**Hand-over after the gift-shop visit**

The customer supplies gift shops and mail-order catalogues. They want a wooden music box as a table ornament: a red-brown mother duck and a pale duckling on a wooden base, turning slowly while a lullaby plays. Buyers are mostly grandparents. It is sold as an ornament with a small-parts warning, not as a toy.

**Needs**
- 20,000 a year.
- Fits a display compartment 75 x 75 mm and 110 mm high. Nothing that turns may reach past the base, because neighbours stand close.
- At most 180 g without its carton, for the parcel class.
- No battery, and no loose or projecting key or handle.
- Winding takes at most 8 N in total at the fingers. One wind plays for at least 3 minutes, and the tune runs at least 12 seconds before it repeats.
- Clearly heard 3 m away in a quiet room.
- The ducks turn about the middle of the base, within 1 mm. They never rub.
- The duckling is at most three quarters of its mother's height.

**Handling**
- Someone will force the winding on when it is already full: 0.45 N m.
- A hand presses down on the turning part: 50 N in the middle, 20 N near its edge.
- A finger knocks a duck's head from the front, or its bill from the side: 10 N.

**Surroundings**
- Living rooms, heated in winter and damp in summer. Wood moisture swings by 4 percentage points.
- A failed musical part must be exchangeable with ordinary screwdrivers, without breaking a glued joint.

**The maker**
A woodware factory. It has no clockmakers to build or tune a musical part, and no hand carvers.

## Design

**What the brief really loads**

The static loads are small, but the levers are long. A duck tall enough to look good puts its head some 60 mm above whatever bearing carries the turning part, so a 10 N knock there matters more than 50 N straight down. Forced winding adds 0.45 N m. The 4-point moisture swing means that a wide wooden piece needs room to move against what is screwed to it.

**Winding without a key**

A key underneath means turning the ducks upside down, and it can get lost. A side crank projects. The ducks have to turn anyway, so the disc that they stand on becomes the key: twist it clockwise, let go, and it turns back as the tune plays. At 44 mm across, a movement that needs 0.15 N m asks 0.15 / 0.022 = 6.8 N at the rim. A disc under 37.5 mm would break the 8 N limit.

**A movement that fits under the middle**

The factory can't tune a comb, so the 18-note movement is bought complete. Common units have their winding shaft off to one side and reach 35 mm from it. Even in a 75 mm block, half the width is 37.5 mm. With 1 mm of clearance the wall would be 1.5 mm thick. Moving the shaft off centre breaks the 1 mm limit.

I therefore specify a centre-wind unit: bed 50 x 41 mm, height 22 mm, and a 4 mm shaft rising 10 mm from its middle and ending in 5 mm of M3 thread. Its 30:12 gearing turns the drum 2.5 times per turn of the disc. No supplier's type is identified yet, so this is the main open risk.

**A block hollowed from below**

A box glued up from boards has many joints to keep tight through the seasons. One solid beech block, 64 x 64 x 35 mm, has none, and opening it from below leaves only a 9 mm hole on top. The height adds up as 3 mm of air under the cover, 3 mm of cover, 22 mm of movement, 1 mm of clearance and 6 mm of roof.

The grain stands upright. The rim round the cover, only 3 mm thick on two sides, then has its fibres along its height and doesn't snap off easily. The price is a roof of end grain, which is weak in bending, but presses on the disc go into the movement and not into the roof.

The block is sawn from a square and routed from both ends, so inside corners have a 5 mm radius.

**The cover as sounding board**

The movement stands on the cover. A 3 mm steel plate would weigh about 72 g and take the whole to about 195 g, over the limit. Laser-cut 3 mm plywood weighs 6 g and radiates sound better. It hangs 3 mm above the table, and the tallest screw head still clears the table by 0.6 mm.

The cover screws lie 62 mm apart on the diagonal. Four points of moisture move that by about 1.05 mm, or 0.26 mm each way at a screw. Centring the shaft can shift the cover by another 0.3 mm: 0.2 mm of play at the bed screws and 0.1 mm allowed for the holes' places. Holes of 2.8 mm round the 2.2 mm screws would give only 0.3 mm of the 0.56 mm needed. They are therefore 3.4 mm, which gives 0.6 mm, and the cover has the same play at its edges. A 4.2 mm screw head off the middle of such a hole wouldn't cover it, so a 6 mm washer lies under each.

**The stem, where the knock arrives**

If the disc were held by the M3 thread alone, 10 N on the duck's head would put 561 N mm on a 2.39 mm root, about 420 MPa, and a mild steel shaft would bend. The brass stem is therefore bored 4.03 mm and sleeves 4.5 mm over the plain shaft. The full 4 mm section now takes 10 N x 61.1 mm = 611 N mm, or 97 MPa, where mild steel yields at about 235.

The thread is right-handed. Winding tightens it, and so does the drag of the ducks during play. A backward twist unscrews the disc, which limits the strain on the gears, and that is also the way in for service.

The stem shows as a 6 mm hexagon, 6.93 mm across corners, which leaves 1.04 mm in the block's hole. Its hub is turned to 11.6 mm, knurled to at most 11.9 mm and glued into a 12 mm socket in the disc. Hub, sleeve and thread are cut in one chucking, so the disc runs true.

**Ducks without carvers**

A one-piece duck needs carving or milling from many sides, and its legs would be fragile short grain. I split each bird into shapes that lathe, saw, laser and router can make:
- an egg-shaped body
- an egg-shaped head with its lowest quarter notched out
- a bill that is a quarter of a turned spindle and fills the notch
- laser-cut feet with a milled instep
- dowel legs

The duck is stained beech and the duckling plain maple. Eyes are bought bead pins.

The legs are the thin spot. A knock on the head bends both legs: for the duck 10 x 42.1 / 2 = 210 N mm on a 2.9 mm leg, 88 MPa; for the duckling 93 MPa on 2.4 mm. Beech dowel, at roughly 110 MPa, leaves little. Bamboo, at about 150 MPa, is better.

The neck is a bought steel pin. A side push on the duck's bill twists it with 190 N mm, or 36 MPa in shear, which would break a 3 mm wooden dowel.

**Placing the birds on the disc**

The disc is maple, 5 mm thick, routed from board. The duckling stands across from its mother, so their weights partly balance. Its outer foot reaches 21.7 mm from the axis, which leaves no room for a smaller disc. Nothing that turns passes 22.5 mm, well inside the block's 32 mm. Each leg runs through its foot and 3 mm into the disc, so it dowels the foot in place.

**Order of assembly**

Sanding comes first: turned pieces on the lathe, feet by tumbling, block and disc after routing. The duck's wooden pieces are then dipped in spirit stain, which leaves no film under the glue: walnut for the feet, mahogany for the rest. They dry before gluing. The beech for the blocks settles at 8% moisture, midway between 6% in a heated winter and 10% in a damp summer, before it is routed and drilled.

1. Screw the movement on the cover, lower the pair into the upturned block, centre the shaft in the hole and screw the cover down, with a washer under each head.
2. Glue the stem into the disc, away from the movement.
3. Glue the legs into the disc, which serves as the jig, and slide the feet down them.
4. Build each bird's body, neck pin, bill, head and eyes. Glue the duckling on first, because the duck's bill all but overhangs the duckling's.
5. Varnish disc and birds as one, then screw them dry on the shaft.

**Check against the brief**

- Size: met, 64 x 64 x 96.8 mm in 75 x 75 x 110. Nothing that turns passes the base.
- Mass: met, about 130 g of 180 (block 51, cover 6, movement 46, disc with stem and birds 21, screws and washers).
- No battery, key or handle: met.
- Volume: not shown. 20,000 a year means 120,000 turned bodies, heads and spindles, so machine and gluing times have to be worked out, and the movement's supplier must confirm the number.
- Winding force: 6.8 N, to be confirmed on a sample movement.
- Playing time: 5 turns at 1.5 rpm is 3 min 20 s. The tune takes 40 / 2.5 = 16 s. Both to be tested on a sample.
- Loudness: to be tested.
- Centring: not shown for the worst case. Screw play and the holes' places add up to 0.6 + 0.2 + 0.1 = 0.9 mm of the 1 mm, which leaves 0.14 mm round the stem. The movement's own shaft play has to be added.
- Duckling: met, 33.5 against 53.8 mm, or 0.62 where 0.75 is allowed.
- Forced winding: about 0.7 MPa in the hub's glue, against some 3 MPa for maple in its weakest direction, so the wooden side holds. The mainspring's stop and the M3 thread are to be tested.
- Presses: 20 N near the rim puts 67 MPa in the shaft. 50 N is 12.5 N per cover screw, which holds several hundred in end grain. The movement's own thrust bearing is to be tested.
- Knocks: stresses hold, as above. The duck's head gives by an estimated 2 to 5 mm on its thin legs, to be tested.
- Moisture: to be tested. The cover's 0.6 mm of play, at its edges and at its screws, covers the 0.3 + 0.26 = 0.56 mm needed, but only if the block is routed and drilled midway through its moisture swing, and if the factory can confirm the 0.1 mm for the holes' places.
- Exchange: no glued joint is in the way. Unscrew the disc, then four cover screws and three bed screws. Whether the disc still comes off by hand after forced winding is to be tested. If not, the shaft's foot needs a screwdriver slot to hold it by, and the cover a hole to reach it.

Weak spots that stay open: the duckling's legs reach bamboo's 150 MPa at about 16 N on its head, the duck's at about 17 N, and a mild steel shaft bends at about 24 N, so a fall on the birds can ruin any of them. The end-grain roof may split in a fall. The customer has to be asked what fall the box must survive; legs, shaft and roof may have to be thicker. Each bill uses up a whole spindle.

design.py (build123d, millimetres) builds the pieces and their assembly, and ends with product, the parts list, where each made piece names the folder of its shop programs. Its other words: bodies: what moves as one, the first standing still; joins: how the copies of a body hold; joints: a tree, each at 0 in the pose drawn; couples: gears, screws, belts and cables; plucks: bent aside at the tip; order: each copy with the way it comes from, and how far; show: about six seconds of the product at work; teeth: the notes of a comb; yearly: how many are made in a year; spec: the ratings, loads, sizes and flows of such a product; turn: leaves its place by turning.

FILE: design.py
"""Wind-up music box: two wooden ducks on a disc that winds the movement and turns while it plays."""
from build123d import *


# Bought 18-note movement, centre wind. It stands on the standard 50 x 41 bed with three M3 holes,
# and is wound by the turning shaft that rises from its middle. Heights run from the bed's seat
BED_L, BED_W, BED_T, BED_R, MOVEMENT_H = 50, 41, 3, 3, 22
BED_SCREWS = [(-21, -16.5), (21, -16.5), (21, 16.5)]
SHAFT_D, SHAFT_L = 4, 10
THREAD_D, THREAD_PITCH, THREAD_L = 3, 0.5, 5  # M3 x 0.5 key thread on the shaft's end
SHOULDER_H = MOVEMENT_H + SHAFT_L - THREAD_L
WIND_TURNS, WIND_TORQUE = 5, 0.15  # a full wind, and the most N m that it takes

# The movement's works come assembled and tuned
HOUSING_D, HOUSING_X, HOUSING_FLAT, SHAFT_Z = 22, -3, 6.4, 0.5
GOVERNOR_AT, GOVERNOR_D, GOVERNOR_H, CUP_H, WORM_D = (12, -12.5), 10, 17, 4, 2.5
PIVOT_D, POST_T, POST_W, PLAY = 2, 1.5, 6, 0.1
MODULE, GEAR_TEETH, PINION_TEETH, TOOTH_FACE = 0.5, 30, 12, 1.2
DRUM_D, DRUM_X, DRUM_Z, PIN_D, PIN_H = 12, 9, 11, 0.4, 0.5
LOW_HZ, SEMITONES = 784, [0, 2, 4, 5, 7, 7, 9, 11, 12, 14, 14, 16, 16, 17, 19, 21, 23, 24]  # teeth a to r: two octaves of G major
TUNE = ["lmo..lm.o...lor.q..pp.o.jln.k.jmn...knqpo.q.r...",  # Brahms's lullaby: the tooth plucked at each eighth
        "e.a.f.i.a.c.e.a.f.i.b.d.h.b.e.h.b.d.g.b.f.h.a.c."]
NOTE_PITCH, REED_W, REED_L, REED_T = 0.8, 0.55, 11.2, 0.12  # the comb's lowest tooth
COMB_T, COMB_L, COMB_GAP = 1, 13.7, 0.4
NOTES = len(SEMITONES)
DRUM_L = NOTES * NOTE_PITCH
COMB_X, COMB_Y = DRUM_X + DRUM_L / 2, DRUM_D / 2 + COMB_GAP
REEDS = [(DRUM_X + (n + 0.5) * NOTE_PITCH, REED_L / 2 ** (step / 24), LOW_HZ * 2 ** (step / 12)) for n, step in enumerate(SEMITONES)]  # x, length, Hz
COMB_SCREWS, COMB_SCREW_D = [(COMB_X + x, 18) for x in (-3, 2)], 2
GEAR_R, PINION_R = MODULE * GEAR_TEETH / 2, MODULE * PINION_TEETH / 2
GEAR_H = DRUM_Z - PINION_R + MODULE

# Block, of solid beech with its grain upright
BLOCK_W, BLOCK_H, CORNER_R, EDGE_R = 64, 35, 3, 2
STEM_HOLE_D = 9
REBATE_L, REBATE_W, REBATE_DEPTH = 56, 58, 6  # oblong, so that the cover can't go in crosswise
POCKET_L, POCKET_W, POCKET_DEPTH, POCKET_R = BED_L + 3, BED_W + 2, REBATE_DEPTH + MOVEMENT_H + 1, 5
PILOT_D, PILOT_DEPTH = 1.6, 10.5

# The plywood cover carries the movement and is its sounding board
COVER_T, COVER_PLAY, COVER_HOLE_D, BED_HOLE_D = 3, 1.2, 3.4, 3.4  # the play at its edges and screws lets the block shrink
COVER_SCREWS = [(x, y) for x in (-18, 18) for y in (-25, 25)]
COVER_SCREW_D, COVER_SCREW_L, COVER_SCREW_HEAD = 2.2, 13, (4.2, 1.8)
WASHER_HOLE_D, WASHER_D, WASHER_T = 2.7, 6, 0.5  # keeps a cover screw's head from slipping into its wide hole
BED_SCREW_D, BED_SCREW_L, BED_SCREW_HEAD = 3, 6, (5.6, 2.4)  # ISO 7045

# Turntable
DISC_D, DISC_T, DISC_GAP, DISC_CHAMFER = 44, 5, 3, 0.3
STEM_AF, STEM_TURN = 6, -18
GLUE_PLAY, LEAD_IN = 0.1, 0.4  # round each glued hub, leg, pin and eye, and the chamfer where one piece enters another
SOCKET_D, HUB_T, KNURL_RISE = 12, 3, 0.3  # the stem's knurled hub is glued flush into the disc
HUB_D = SOCKET_D - GLUE_PLAY - KNURL_RISE  # as turned, before the knurl throws its crests up
SLEEVE_D, SLEEVE_L = SHAFT_D + 0.03, 4.5  # fits over the plain shaft, which takes side loads off the thread
STEM_Z, DISC_Z = REBATE_DEPTH + SHOULDER_H - SLEEVE_L, BLOCK_H + DISC_GAP
STEM_L = DISC_Z - STEM_Z

# Both birds
SPLAY, INSTEP = 10, 20  # degrees that a foot turns out, and that its top slopes
INSTEP_R, FOOT_EDGE_R = 4, 0.4  # tumbling rounds the top of a foot
LEG_WOOD, LEG_IN_DISC = "bamboo", 3  # each leg runs through its foot and dowels it to the disc
NECK_IN_HEAD, STALK_HOLE_D, GLUE_ROOM = 2.5, 1, 0.5
DRILL_POINT = 0.3  # depth of a drilled seat's cone, in diameters


class Duck:
    """A bird faces +x and stands on z = 0, with its legs on the y axis."""
    name, wood, at, heading = "Duck", "beech", (5.8, 10), -85
    foot_t, toe_t = 4, 1.9
    sole = [(-4, 4.2, 2.5), (3, 5.9, 8), (7.7, 5, 0.6), (5.1, 2.2, 0.3), (8.9, 0, 0.6)]  # heel to middle toe: x, y, radius
    dowel_d, leg_y, leg_l = 3, 5.7, 22
    body_d, body_l, lean, body_x, body_z = 19.5, 32.5, 33, 2, 23.8
    neck_x, neck_d, neck_l = 9, 3, 20  # a steel pin: a push on the bill would twist a wooden one off
    head_d, head_l, head_z, head_turn, nod = 14.6, 22, 46.1, -5, 18
    bill_r, bill_x, bill_tip, tip_r = 7.5, 4, 23, 0.5
    eye_d, eye_at, eye_l = 2.6, (4.8, 6.3, 0.4), 3.5


class Duckling:
    name, wood, at, heading = "Duckling", "maple", (-13.2, -3.5), -45
    foot_t, toe_t = 3, 1.6
    sole = [(-3.2, 3.3, 2), (2.2, 4.6, 6), (5.8, 4, 0.5), (3.9, 1.6, 0.3), (6.9, 0, 0.5)]
    dowel_d, leg_y, leg_l = 2.5, 4.4, 15
    body_d, body_l, lean, body_x, body_z = 14, 23, 45, -0.9, 13.5
    neck_x, neck_d, neck_l = 4, 2.5, 16
    head_d, head_l, head_z, head_turn, nod = 10.4, 17, 28.3, 12, -2
    bill_r, bill_x, bill_tip, tip_r = 5.6, 3, 16.8, 0.4
    eye_d, eye_at, eye_l = 2.1, (4.1, 4.5, 0.9), 2.5


UP = (Align.CENTER, Align.CENTER, Align.MIN)
DOWN = (Align.CENTER, Align.CENTER, Align.MAX)
SIDES = (1, -1)


def stand(bird):
    return Pos(*bird.at, DISC_Z + DISC_T) * Rot(Z=bird.heading)


def foot_places(bird):
    return [Pos(0, side * bird.leg_y) * Rot(Z=side * SPLAY) for side in SIDES]


def leg_places(bird):
    return [Pos(0, side * bird.leg_y, -LEG_IN_DISC) for side in SIDES]


def leg_holes(bird):
    """The bottoms of a bird's two holes in the disc."""
    return [(Pos(Z=-DISC_Z) * stand(bird) * place).position for place in leg_places(bird)]


def body_place(bird):
    return Pos(bird.body_x, 0, bird.body_z) * Rot(Y=bird.lean - 90)


def neck_place(bird):
    return Pos(bird.neck_x, 0, bird.head_z + NECK_IN_HEAD - bird.neck_l)


def head_place(bird):
    return Pos(bird.neck_x, 0, bird.head_z) * Rot(Z=bird.head_turn) * Rot(Y=bird.nod)


def eye_places(bird):
    """The beads' centres in the head; z points outward."""
    x, y, z = bird.eye_at
    return [Pos(x, side * y, z) * Rot(X=-side * 90) for side in SIDES]


def make_block():
    with BuildPart() as block:
        with BuildSketch():
            RectangleRounded(BLOCK_W, BLOCK_W, CORNER_R)
        extrude(amount=BLOCK_H)
        fillet(block.edges().filter_by(Plane.XY), EDGE_R)
        for length, width, depth in ((REBATE_L, REBATE_W, REBATE_DEPTH), (POCKET_L, POCKET_W, POCKET_DEPTH)):
            with BuildSketch():
                RectangleRounded(length, width, POCKET_R)
            extrude(amount=depth, mode=Mode.SUBTRACT)
        Hole(STEM_HOLE_D / 2)
        with Locations(*COVER_SCREWS):
            Cylinder(PILOT_D / 2, REBATE_DEPTH + PILOT_DEPTH, align=UP, mode=Mode.SUBTRACT)
    return block.part


def make_cover():
    with BuildPart() as cover:
        with BuildSketch():
            RectangleRounded(REBATE_L - COVER_PLAY, REBATE_W - COVER_PLAY, POCKET_R)
        extrude(amount=COVER_T)
        with Locations(*COVER_SCREWS):
            Hole(COVER_HOLE_D / 2)
        with Locations(*BED_SCREWS):
            Hole(BED_HOLE_D / 2)
    return cover.part


def make_stem():
    with BuildPart() as stem:
        with BuildSketch():
            RegularPolygon(STEM_AF / 2, 6, major_radius=False)
        extrude(amount=STEM_L)
        with Locations((0, 0, STEM_L)):
            Cylinder(HUB_D / 2, HUB_T, align=UP)
        chamfer(stem.edges().sort_by(Axis.Z)[-1], LEAD_IN)
        Hole(THREAD_D / 2)  # M3, as in a key: winding tightens it on the shaft's shoulder, a backward twist unscrews it
        with Locations(Rot(X=180)):
            CounterSinkHole(SLEEVE_D / 2, SLEEVE_D / 2 + LEAD_IN, SLEEVE_L, counter_sink_angle=90)
    return stem.part


def make_disc():
    with BuildPart() as disc:
        Cylinder(DISC_D / 2, DISC_T, align=UP)
        chamfer(disc.edges().filter_by(GeomType.CIRCLE), DISC_CHAMFER)
        Cylinder(SOCKET_D / 2, HUB_T, align=UP, mode=Mode.SUBTRACT)
        for bird in (Duck, Duckling):
            with Locations(*leg_holes(bird)):  # a leg seats on the rim of the drill's cone, which takes the spare glue
                Cone(0, bird.dowel_d / 2, DRILL_POINT * bird.dowel_d, align=DOWN, mode=Mode.SUBTRACT)
                with Locations((0, 0, LEG_IN_DISC)):
                    CounterSinkHole(bird.dowel_d / 2, bird.dowel_d / 2 + LEAD_IN, LEG_IN_DISC, counter_sink_angle=90)
    return disc.part


def foot_outline(bird):
    corners = [(x, -y, r) for x, y, r in bird.sole] + bird.sole[-2::-1]
    with BuildSketch() as outline:
        Polygon(*[(x, y) for x, y, _ in corners], align=None)
        for x, y, radius in corners:
            fillet(outline.vertices().sort_by_distance((x, y, 0))[0], radius)
    return outline.face()


def instep_plane(bird):
    toe_x = foot_outline(bird).bounding_box().max.X
    return Plane(Pos(toe_x, 0, bird.toe_t) * Rot(Y=INSTEP))


def make_foot(bird):
    outline, instep = foot_outline(bird), instep_plane(bird)
    with BuildPart() as foot:
        extrude(outline, bird.foot_t)
        split(bisect_by=instep, keep=Keep.BOTTOM)
        fillet(foot.faces().sort_by(Axis.Z)[-1].edges().sort_by(Axis.X)[-1], INSTEP_R)
        walls = foot.faces().filter_by(lambda face: abs(face.normal_at().Z) < 0.1)
        fillet(walls.edges().filter_by(lambda edge: edge.bounding_box().min.Z > FOOT_EDGE_R), FOOT_EDGE_R)
        Hole(bird.dowel_d / 2)
    return foot.part


def make_leg(bird):
    with BuildPart() as leg:
        Cylinder((bird.dowel_d - GLUE_PLAY) / 2, bird.leg_l, align=UP)
    return leg.part


def egg_section(d, length):
    """Half of an egg that is turned about x."""
    with BuildSketch() as half:
        Ellipse(length / 2, d / 2)
        split(bisect_by=Plane.ZX)
    return half.face()


def bill_section(bird):
    """Half of a spindle that follows the head at the back and runs out to a blunt tip."""
    back = -bird.head_l / 2
    with BuildSketch() as half:
        with BuildLine():
            EllipticalCenterArc((bird.bill_x, 0), bird.bill_x - back, bird.bill_r, start_angle=90, arc_size=90)
            taper = TangentArc((bird.bill_x, bird.bill_r), (bird.bill_tip - bird.tip_r / 2, bird.tip_r), tangent=(1, 0))
            TangentArc(taper @ 1, (bird.bill_tip, 0), tangent=taper % 1)
            Line((bird.bill_tip, 0), (back, 0))
        make_face()
    return half.face()


def make_body(bird):
    half, own = egg_section(bird.body_d, bird.body_l), body_place(bird).inverse()
    with BuildPart() as body:
        revolve(half, Axis.X)
        with Locations(*[own * place for place in leg_places(bird)]):
            Cylinder(bird.dowel_d / 2, bird.leg_l, align=UP, mode=Mode.SUBTRACT)
        with Locations(own * neck_place(bird)):
            Cylinder((bird.neck_d + GLUE_PLAY) / 2, bird.neck_l, align=UP, mode=Mode.SUBTRACT)
    return body.part


def make_head(bird):
    half, point = egg_section(bird.head_d, bird.head_l), DRILL_POINT * bird.eye_d
    with BuildPart() as head:
        revolve(Rot(X=-45) * half, Axis.X, 270)  # the lowest quarter is the bill's notch
        with Locations(Rot(Y=-bird.nod) * Pos(Z=NECK_IN_HEAD + GLUE_ROOM)):
            Cylinder((bird.neck_d + GLUE_PLAY) / 2, bird.neck_l, align=DOWN, mode=Mode.SUBTRACT)
        with Locations(*[place * Pos(Z=-point) for place in eye_places(bird)]):  # each bead sits half sunk
            Cylinder(bird.eye_d / 2, bird.head_d, align=UP, mode=Mode.SUBTRACT)
            Cone(0, bird.eye_d / 2, point, align=DOWN, mode=Mode.SUBTRACT)
        with Locations(*eye_places(bird)):
            Cylinder(STALK_HOLE_D / 2, bird.eye_l, align=DOWN, mode=Mode.SUBTRACT)
    return head.part


def make_bill(bird):
    half = bill_section(bird)
    with BuildPart() as bill:
        revolve(Rot(X=-135) * half, Axis.X, 90)
        with Locations(Rot(Y=-bird.nod)):
            Hole((bird.neck_d + GLUE_PLAY) / 2)
    return bill.part


# Bought parts
def make_neck_pin(bird):
    with BuildPart() as pin:
        Cylinder(bird.neck_d / 2, bird.neck_l, align=UP)
    return pin.part


def make_eye(bird):
    with BuildPart() as eye:
        Sphere((bird.eye_d - GLUE_PLAY) / 2)
        Cylinder((STALK_HOLE_D - GLUE_PLAY) / 2, bird.eye_l, align=DOWN)
    return eye.part


def make_pan_screw(d, length, head_d, head_h):
    with BuildPart() as screw:
        Cylinder(head_d / 2, head_h, align=UP)
        fillet(screw.edges().sort_by(Axis.Z)[-1], head_h / 2)
        with Locations((0, 0, head_h)), PolarLocations(0, 2, angular_range=180):  # cross recess
            Box(d, d / 5, head_h / 2, align=DOWN, mode=Mode.SUBTRACT)
        Cylinder(d / 2, length, align=DOWN)
    return screw.part


def make_cover_screw():
    with BuildPart() as screw:
        add(make_pan_screw(COVER_SCREW_D, COVER_SCREW_L, *COVER_SCREW_HEAD))
        chamfer(screw.edges().sort_by(Axis.Z)[0], 0.4 * COVER_SCREW_D)
    return screw.part


def make_cover_washer():
    with BuildPart() as washer:
        Cylinder(WASHER_D / 2, WASHER_T, align=UP)
        Hole(WASHER_HOLE_D / 2)
    return washer.part


def make_bed_screw():
    return make_pan_screw(BED_SCREW_D, BED_SCREW_L, *BED_SCREW_HEAD)


def comb_back():
    """The solid part of the comb, behind the roots of its graded teeth."""
    with BuildSketch() as back:
        for x, length, _ in REEDS:
            with Locations((x, COMB_Y + length)):
                Rectangle(NOTE_PITCH, COMB_L - length, align=(Align.CENTER, Align.MIN))
    return back.face()


def make_movement_frame():
    """Stands on z = 0. Mainspring, ratchet and governor train lie inside the bought unit."""
    seat = comb_back()
    with BuildPart() as frame:
        with BuildSketch():  # spring housing, open at its foot for the driving gear
            with Locations((HOUSING_X, 0)):
                Circle(HOUSING_D / 2)
            split(bisect_by=Plane.YZ.offset(HOUSING_FLAT), keep=Keep.BOTTOM)
        extrude(amount=MOVEMENT_H, dir=(0, 0, 1))
        Cylinder(GEAR_R + TOOTH_FACE / 2 + 2 * PLAY, GEAR_H + PLAY, align=UP, mode=Mode.SUBTRACT)
        with BuildSketch():  # bed
            RectangleRounded(BED_L, BED_W, BED_R)
        extrude(amount=BED_T)
        with Locations((DRUM_X + DRUM_L + PLAY + POST_T / 2, 0)):  # drum post
            Box(POST_T, POST_W, DRUM_Z + POST_W / 2, align=UP)
        extrude(seat, DRUM_Z - COMB_T / 2, dir=(0, 0, 1))  # comb seat and screws
        with Locations(*[(x, y, DRUM_Z + COMB_T / 2) for x, y in COMB_SCREWS]):
            Cylinder(COMB_SCREW_D / 2, COMB_T, align=DOWN)
            Cylinder(COMB_SCREW_D, POST_T, align=UP)
        with Locations(GOVERNOR_AT):  # worm, bracket and brake cup
            Cylinder(WORM_D / 2, GOVERNOR_H, align=UP)
            with Locations((0, (POST_T - GOVERNOR_D) / 2 - PLAY)):
                Box(POST_W, POST_T, GOVERNOR_H, align=UP)
            with Locations((0, 0, GOVERNOR_H)):
                Cylinder(GOVERNOR_D / 2, CUP_H, align=DOWN)
        with Locations(Pos(HOUSING_FLAT - POST_T, 0, DRUM_Z) * Rot(Y=90)):
            Cylinder((PIVOT_D + PLAY) / 2, BED_L, align=UP, mode=Mode.SUBTRACT)
        Hole((SHAFT_D + PLAY) / 2)
        with Locations(*BED_SCREWS):
            Cylinder(BED_SCREW_D / 2, BED_SCREW_L, align=UP, mode=Mode.SUBTRACT)
    return frame.part


def make_movement_comb():
    back = comb_back()
    with BuildPart() as comb:
        extrude(back, COMB_T / 2, both=True)
        for x, length, _ in REEDS:
            with Locations((x, COMB_Y + length / 2)):
                Box(REED_W, length, REED_T)
        with Locations(*COMB_SCREWS):
            Hole(COMB_SCREW_D / 2)
    return comb.part


def make_movement_shaft():
    with BuildPart() as shaft:
        with Locations((0, 0, SHOULDER_H)):
            Cylinder(THREAD_D / 2, THREAD_L, align=UP)
            Cylinder(SHAFT_D / 2, SHOULDER_H - SHAFT_Z, align=DOWN)
        with Locations((0, 0, BED_T + PLAY)):  # driving crown gear and its ratchet hub
            Cylinder(GEAR_R + TOOTH_FACE / 2 + PLAY, GEAR_H - 2.25 * MODULE - BED_T - PLAY, align=UP)
            Cylinder(GEAR_R / 2, GEAR_H - BED_T - PLAY, align=UP)
        with BuildSketch(*[Plane(place * Pos(Z=GEAR_H) * Plane.YZ.location) for place in PolarLocations(GEAR_R, GEAR_TEETH)]):
            Trapezoid(2.2 * MODULE, 2.4 * MODULE, 70, align=(Align.CENTER, Align.MAX))
        extrude(amount=TOOTH_FACE / 2, both=True)
    return shaft.part


def make_movement_drum():
    """Built along z, from the winding shaft's axis."""
    start = HOUSING_FLAT - POST_T + PLAY
    pins = [Pos(Z=REEDS[ord(tooth) - ord("a")][0]) * Rot(Z=-360 * (beat + 0.5) / len(voice))
            for voice in TUNE for beat, tooth in enumerate(voice) if tooth != "."]
    with BuildPart() as drum:
        with Locations((0, 0, start)):
            Cylinder(PIVOT_D / 2, DRUM_X + DRUM_L + POST_T - start, align=UP)
        with Locations((0, 0, DRUM_X)):
            Cylinder(DRUM_D / 2, DRUM_L, align=UP)
        with BuildSketch(Plane.XY.offset(DRUM_X)):  # pinion
            Circle(PINION_R - 1.25 * MODULE)
            with PolarLocations(PINION_R - MODULE / 2, PINION_TEETH, start_angle=180 / PINION_TEETH):
                Ellipse(1.5 * MODULE, 0.75 * MODULE)
        extrude(amount=HOUSING_FLAT + PLAY - DRUM_X)
        with Locations(*pins), Locations(Pos(Y=DRUM_D / 2) * Rot(X=90)):
            Cylinder(PIN_D / 2, 2 * PIN_H)
    return drum.part


if __name__ == "__main__":
    seat, underside = Pos(Z=REBATE_DEPTH), Pos(Z=REBATE_DEPTH - COVER_T)
    duck, duckling = stand(Duck), stand(Duckling)
    assembly = Compound(children=[
        Location() * make_block(),  # Block-1
        seat * make_movement_frame(),  # Movement frame-1
        seat * Pos(Z=DRUM_Z) * make_movement_comb(),  # Movement comb-1
        seat * make_movement_shaft(),  # Movement shaft-1
        seat * Pos(Z=DRUM_Z) * Rot(Y=90) * make_movement_drum(),  # Movement drum-1
        underside * make_cover(),  # Cover-1
        *[underside * Pos(x, y) * Rot(X=180) * make_bed_screw() for x, y in BED_SCREWS],  # Bed screw
        *[underside * Pos(x, y) * Rot(X=180) * make_cover_washer() for x, y in COVER_SCREWS],  # Cover washer
        *[underside * Pos(x, y, -WASHER_T) * Rot(X=180) * make_cover_screw() for x, y in COVER_SCREWS],  # Cover screw
        Pos(Z=STEM_Z) * Rot(Z=STEM_TURN) * make_stem(),  # Stem-1
        Pos(Z=DISC_Z) * make_disc(),  # Disc-1
        *[duck * place * make_foot(Duck) for place in foot_places(Duck)],  # Duck foot
        *[duck * place * make_leg(Duck) for place in leg_places(Duck)],  # Duck leg
        duck * body_place(Duck) * make_body(Duck),  # Duck body-1
        duck * neck_place(Duck) * make_neck_pin(Duck),  # Duck neck pin-1
        duck * head_place(Duck) * make_bill(Duck),  # Duck bill-1
        duck * head_place(Duck) * make_head(Duck),  # Duck head-1
        *[duck * head_place(Duck) * place * make_eye(Duck) for place in eye_places(Duck)],  # Duck eye
        *[duckling * place * make_foot(Duckling) for place in foot_places(Duckling)],  # Duckling foot
        *[duckling * place * make_leg(Duckling) for place in leg_places(Duckling)],  # Duckling leg
        duckling * body_place(Duckling) * make_body(Duckling),  # Duckling body-1
        duckling * neck_place(Duckling) * make_neck_pin(Duckling),  # Duckling neck pin-1
        duckling * head_place(Duckling) * make_bill(Duckling),  # Duckling bill-1
        duckling * head_place(Duckling) * make_head(Duckling),  # Duckling head-1
        *[duckling * head_place(Duckling) * place * make_eye(Duckling) for place in eye_places(Duckling)],  # Duckling eye
    ])


def named(bird, *copies):
    return [f"{bird.name} {copy}" for copy in copies]


def bird_pieces(bird, finish, foot_finish):
    pieces = {name: {"folder": name.lower().replace(" ", "_"), "material": LEG_WOOD if "leg" in name else bird.wood,
                     "finish": foot_finish if "foot" in name else finish}
              for name in named(bird, "foot", "leg", "body", "bill", "head")}
    pin = {"bought": f"ISO2338 {bird.neck_d}x{bird.neck_l}"}
    eye = {"bought": f"bead eye {bird.eye_d - GLUE_PLAY:g} mm on a stalk, black ABS", "material": "ABS", "finish": "black plastic", "grams": 0.01}
    return {**pieces, f"{bird.name} neck pin": pin, f"{bird.name} eye": eye}

def bird_joins(bird):
    pairs = [("leg-1", "foot-1"), ("leg-2", "foot-2"), ("leg-1", "body-1"), ("leg-2", "body-1"), ("neck pin-1", "body-1"),
             ("neck pin-1", "bill-1"), ("neck pin-1", "head-1"), ("bill-1", "head-1"), ("eye-1", "head-1"), ("eye-2", "head-1")]
    on_disc = named(bird, "leg-1", "leg-2", "foot-1", "foot-2")
    return [[*named(bird, *pair), "glue"] for pair in pairs] + [[copy, "Disc-1", "glue"] for copy in on_disc]


def bird_group(bird):
    """Body and head, which go on the legs as one."""
    eyes = zip(named(bird, "eye-1", "eye-2"), eye_places(bird))
    return {"group": bird.name, "steps": [
        {"put": named(bird, "body-1")},
        *[{"put": [copy], "from": [0, 0, 1], "travel": 25} for copy in named(bird, "neck pin-1", "bill-1", "head-1")],
        *[{"put": [eye], "from": list(Plane(stand(bird) * head_place(bird) * place).z_dir), "travel": 15} for eye, place in eyes]]}


def bird_knocks(bird):
    """A finger's knock on the head from the front, and on the bill from the side."""
    head, facing = Plane(stand(bird) * head_place(bird)), Plane(stand(bird)).x_dir
    return [{"on": f"{bird.name} head-1", "newtons": 10, "way": list(-facing), "at": list(head.origin)},
            {"on": f"{bird.name} bill-1", "newtons": 10, "way": list(head.y_dir), "at": list(head.origin + head.x_dir * (bird.bill_tip - 3))}]

BIRDS = [bird_group(Duckling), bird_group(Duck)]
# The disc is the gluing jig: the legs are seated in it first, and the feet slide down them until the soles lie flat
LEGS_AND_FEET = [{"put": named(bird, f"{piece}-1", f"{piece}-2"), "from": [0, 0, 1], "travel": 25} for piece in ("leg", "foot") for bird in (Duckling, Duck)]
BIRD_STEPS = [*LEGS_AND_FEET, *[step for group in BIRDS for step in group["steps"]]]
MOVEMENT = f"musical movement, 18 notes, centre wind by turning shaft {SHAFT_L}, {BED_L} x {BED_W} x {MOVEMENT_H}"
M3 = {"d": THREAD_D, "pitch": THREAD_PITCH}

product = {
    "name": "Wooden music box with two revolving ducks",
    "yearly": 20000,
    "pieces": {
        "Block": {"folder": "block", "material": "beech", "finish": "beech"},
        "Cover": {"folder": "cover", "material": "plywood", "finish": "plywood"},
        "Stem": {"folder": "stem", "material": "brass C360", "finish": "brass",
                 "threads": [{"male": False, **M3, "from": [0, 0, SLEEVE_L], "to": [0, 0, STEM_L + HUB_T]}]},
        # Disc and birds are glued bare and then varnished as one; each piece lists that coat as its own
        "Disc": {"folder": "disc", "material": "maple", "finish": "maple"},
        **bird_pieces(Duck, "mahogany", "walnut"),  # stains of these colours, dipped before gluing
        **bird_pieces(Duckling, "maple", "maple"),
        "Movement frame": {"bought": MOVEMENT, "material": "zinc", "finish": "zinc", "grams": 35,
                           "threads": [{"male": False, **M3, "from": [x, y, 0], "to": [x, y, BED_T]} for x, y in BED_SCREWS]},
        "Movement comb": {"bought": MOVEMENT, "material": "spring steel", "finish": "steel", "grams": 0.6},
        "Movement drum": {"bought": MOVEMENT, "material": "brass", "finish": "brass", "grams": 5},
        "Movement shaft": {"bought": MOVEMENT, "material": "zinc steel", "finish": "zinc steel", "grams": 5,
                           "threads": [{"male": True, **M3, "from": [0, 0, SHOULDER_H], "to": [0, 0, SHOULDER_H + THREAD_L]}]},
        "Bed screw": {"bought": f"ISO7045 M{BED_SCREW_D}x{BED_SCREW_L}"},
        "Cover washer": {"bought": f"plain washer {WASHER_HOLE_D} x {WASHER_D} x {WASHER_T}", "material": "zinc steel", "finish": "zinc steel", "grams": 0.09},
        "Cover screw": {"bought": f"TAPPING {COVER_SCREW_D}x{COVER_SCREW_L}"}},
    "bodies": {"case": ["Block-1"],
               "turntable": ["Movement shaft-1", "Stem-1", "Disc-1", *[copy for step in BIRD_STEPS for copy in step["put"]]],
               "drum": ["Movement drum-1"]},
    "joins": [["Stem-1", "Disc-1", "glue"], *bird_joins(Duck), *bird_joins(Duckling)],  # epoxy
    "joints": [{"name": "turn", "type": "hinge", "on": "case", "moves": "turntable", "at": [0, 0, REBATE_DEPTH + MOVEMENT_H], "axis": [0, 0, 1],
                "range": [-360 * WIND_TURNS, 0]},  # from fully wound to run down; the mainspring ends both ways
               {"name": "tune", "type": "hinge", "on": "case", "moves": "drum", "at": [COMB_X, 0, REBATE_DEPTH + DRUM_Z], "axis": [1, 0, 0]}],
    "couples": [{"follows": "tune", "drive": "turn", "ratio": GEAR_TEETH / PINION_TEETH, "between": ["Movement drum-1", "Movement shaft-1"]}],
    "plucks": [["Movement comb-1", "Movement drum-1"]],
    "teeth": [{"note_hz": round(hz), "root": [x, COMB_Y + length, REBATE_DEPTH + DRUM_Z], "tip": [x, COMB_Y, REBATE_DEPTH + DRUM_Z]} for x, length, hz in REEDS],
    "order": [
        {"put": ["Block-1"]},
        {"group": "works", "steps": [
            {"put": ["Cover-1"]},
            {"put": ["Movement frame-1", "Movement comb-1", "Movement shaft-1", "Movement drum-1"], "from": [0, 0, 1], "travel": 15},
            {"put": [f"Bed screw-{n + 1}" for n in range(len(BED_SCREWS))], "from": [0, 0, -1], "travel": 15}]},
        {"put": ["@works"], "from": [0, 0, -1], "travel": 45},
        {"put": [f"Cover washer-{n + 1}" for n in range(len(COVER_SCREWS))], "from": [0, 0, -1], "travel": 25},
        {"put": [f"Cover screw-{n + 1}" for n in range(len(COVER_SCREWS))], "from": [0, 0, -1], "travel": 25},
        {"group": "turntable", "steps": [
            {"put": ["Disc-1"]},
            {"put": ["Stem-1"], "from": [0, 0, -1], "travel": 10},
            *LEGS_AND_FEET,
            *[step for group in BIRDS for step in (group, {"put": ["@" + group["group"]], "from": [0, 0, 1], "travel": 60})]]},
        {"put": ["@turntable"], "from": [0, 0, 1], "travel": 20}],  # screwed on the winding shaft
    "show": [{"move": {"turn": -360}, "seconds": 1.5},
             {"move": {"turn": 0}, "seconds": 5, "steady": True}],
    "spec": {"size": [BLOCK_W, BLOCK_W, 97],
             "loads": [{"joint": "turn", "newton_metres": 3 * WIND_TORQUE},  # forced on when fully wound
                       {"on": "Disc-1", "newtons": 50, "way": [0, 0, -1], "at": [0, 0, DISC_Z + DISC_T]},
                       {"on": "Disc-1", "newtons": 20, "way": [0, 0, -1], "at": [DISC_D / 2 - 1, 0, DISC_Z + DISC_T]},
                       *bird_knocks(Duck), *bird_knocks(Duckling)],
             "work": [{"drive": "turn", "by": "spring", "out": "tune", "travel": 360 * WIND_TURNS * GEAR_TEETH / PINION_TEETH}]},
}
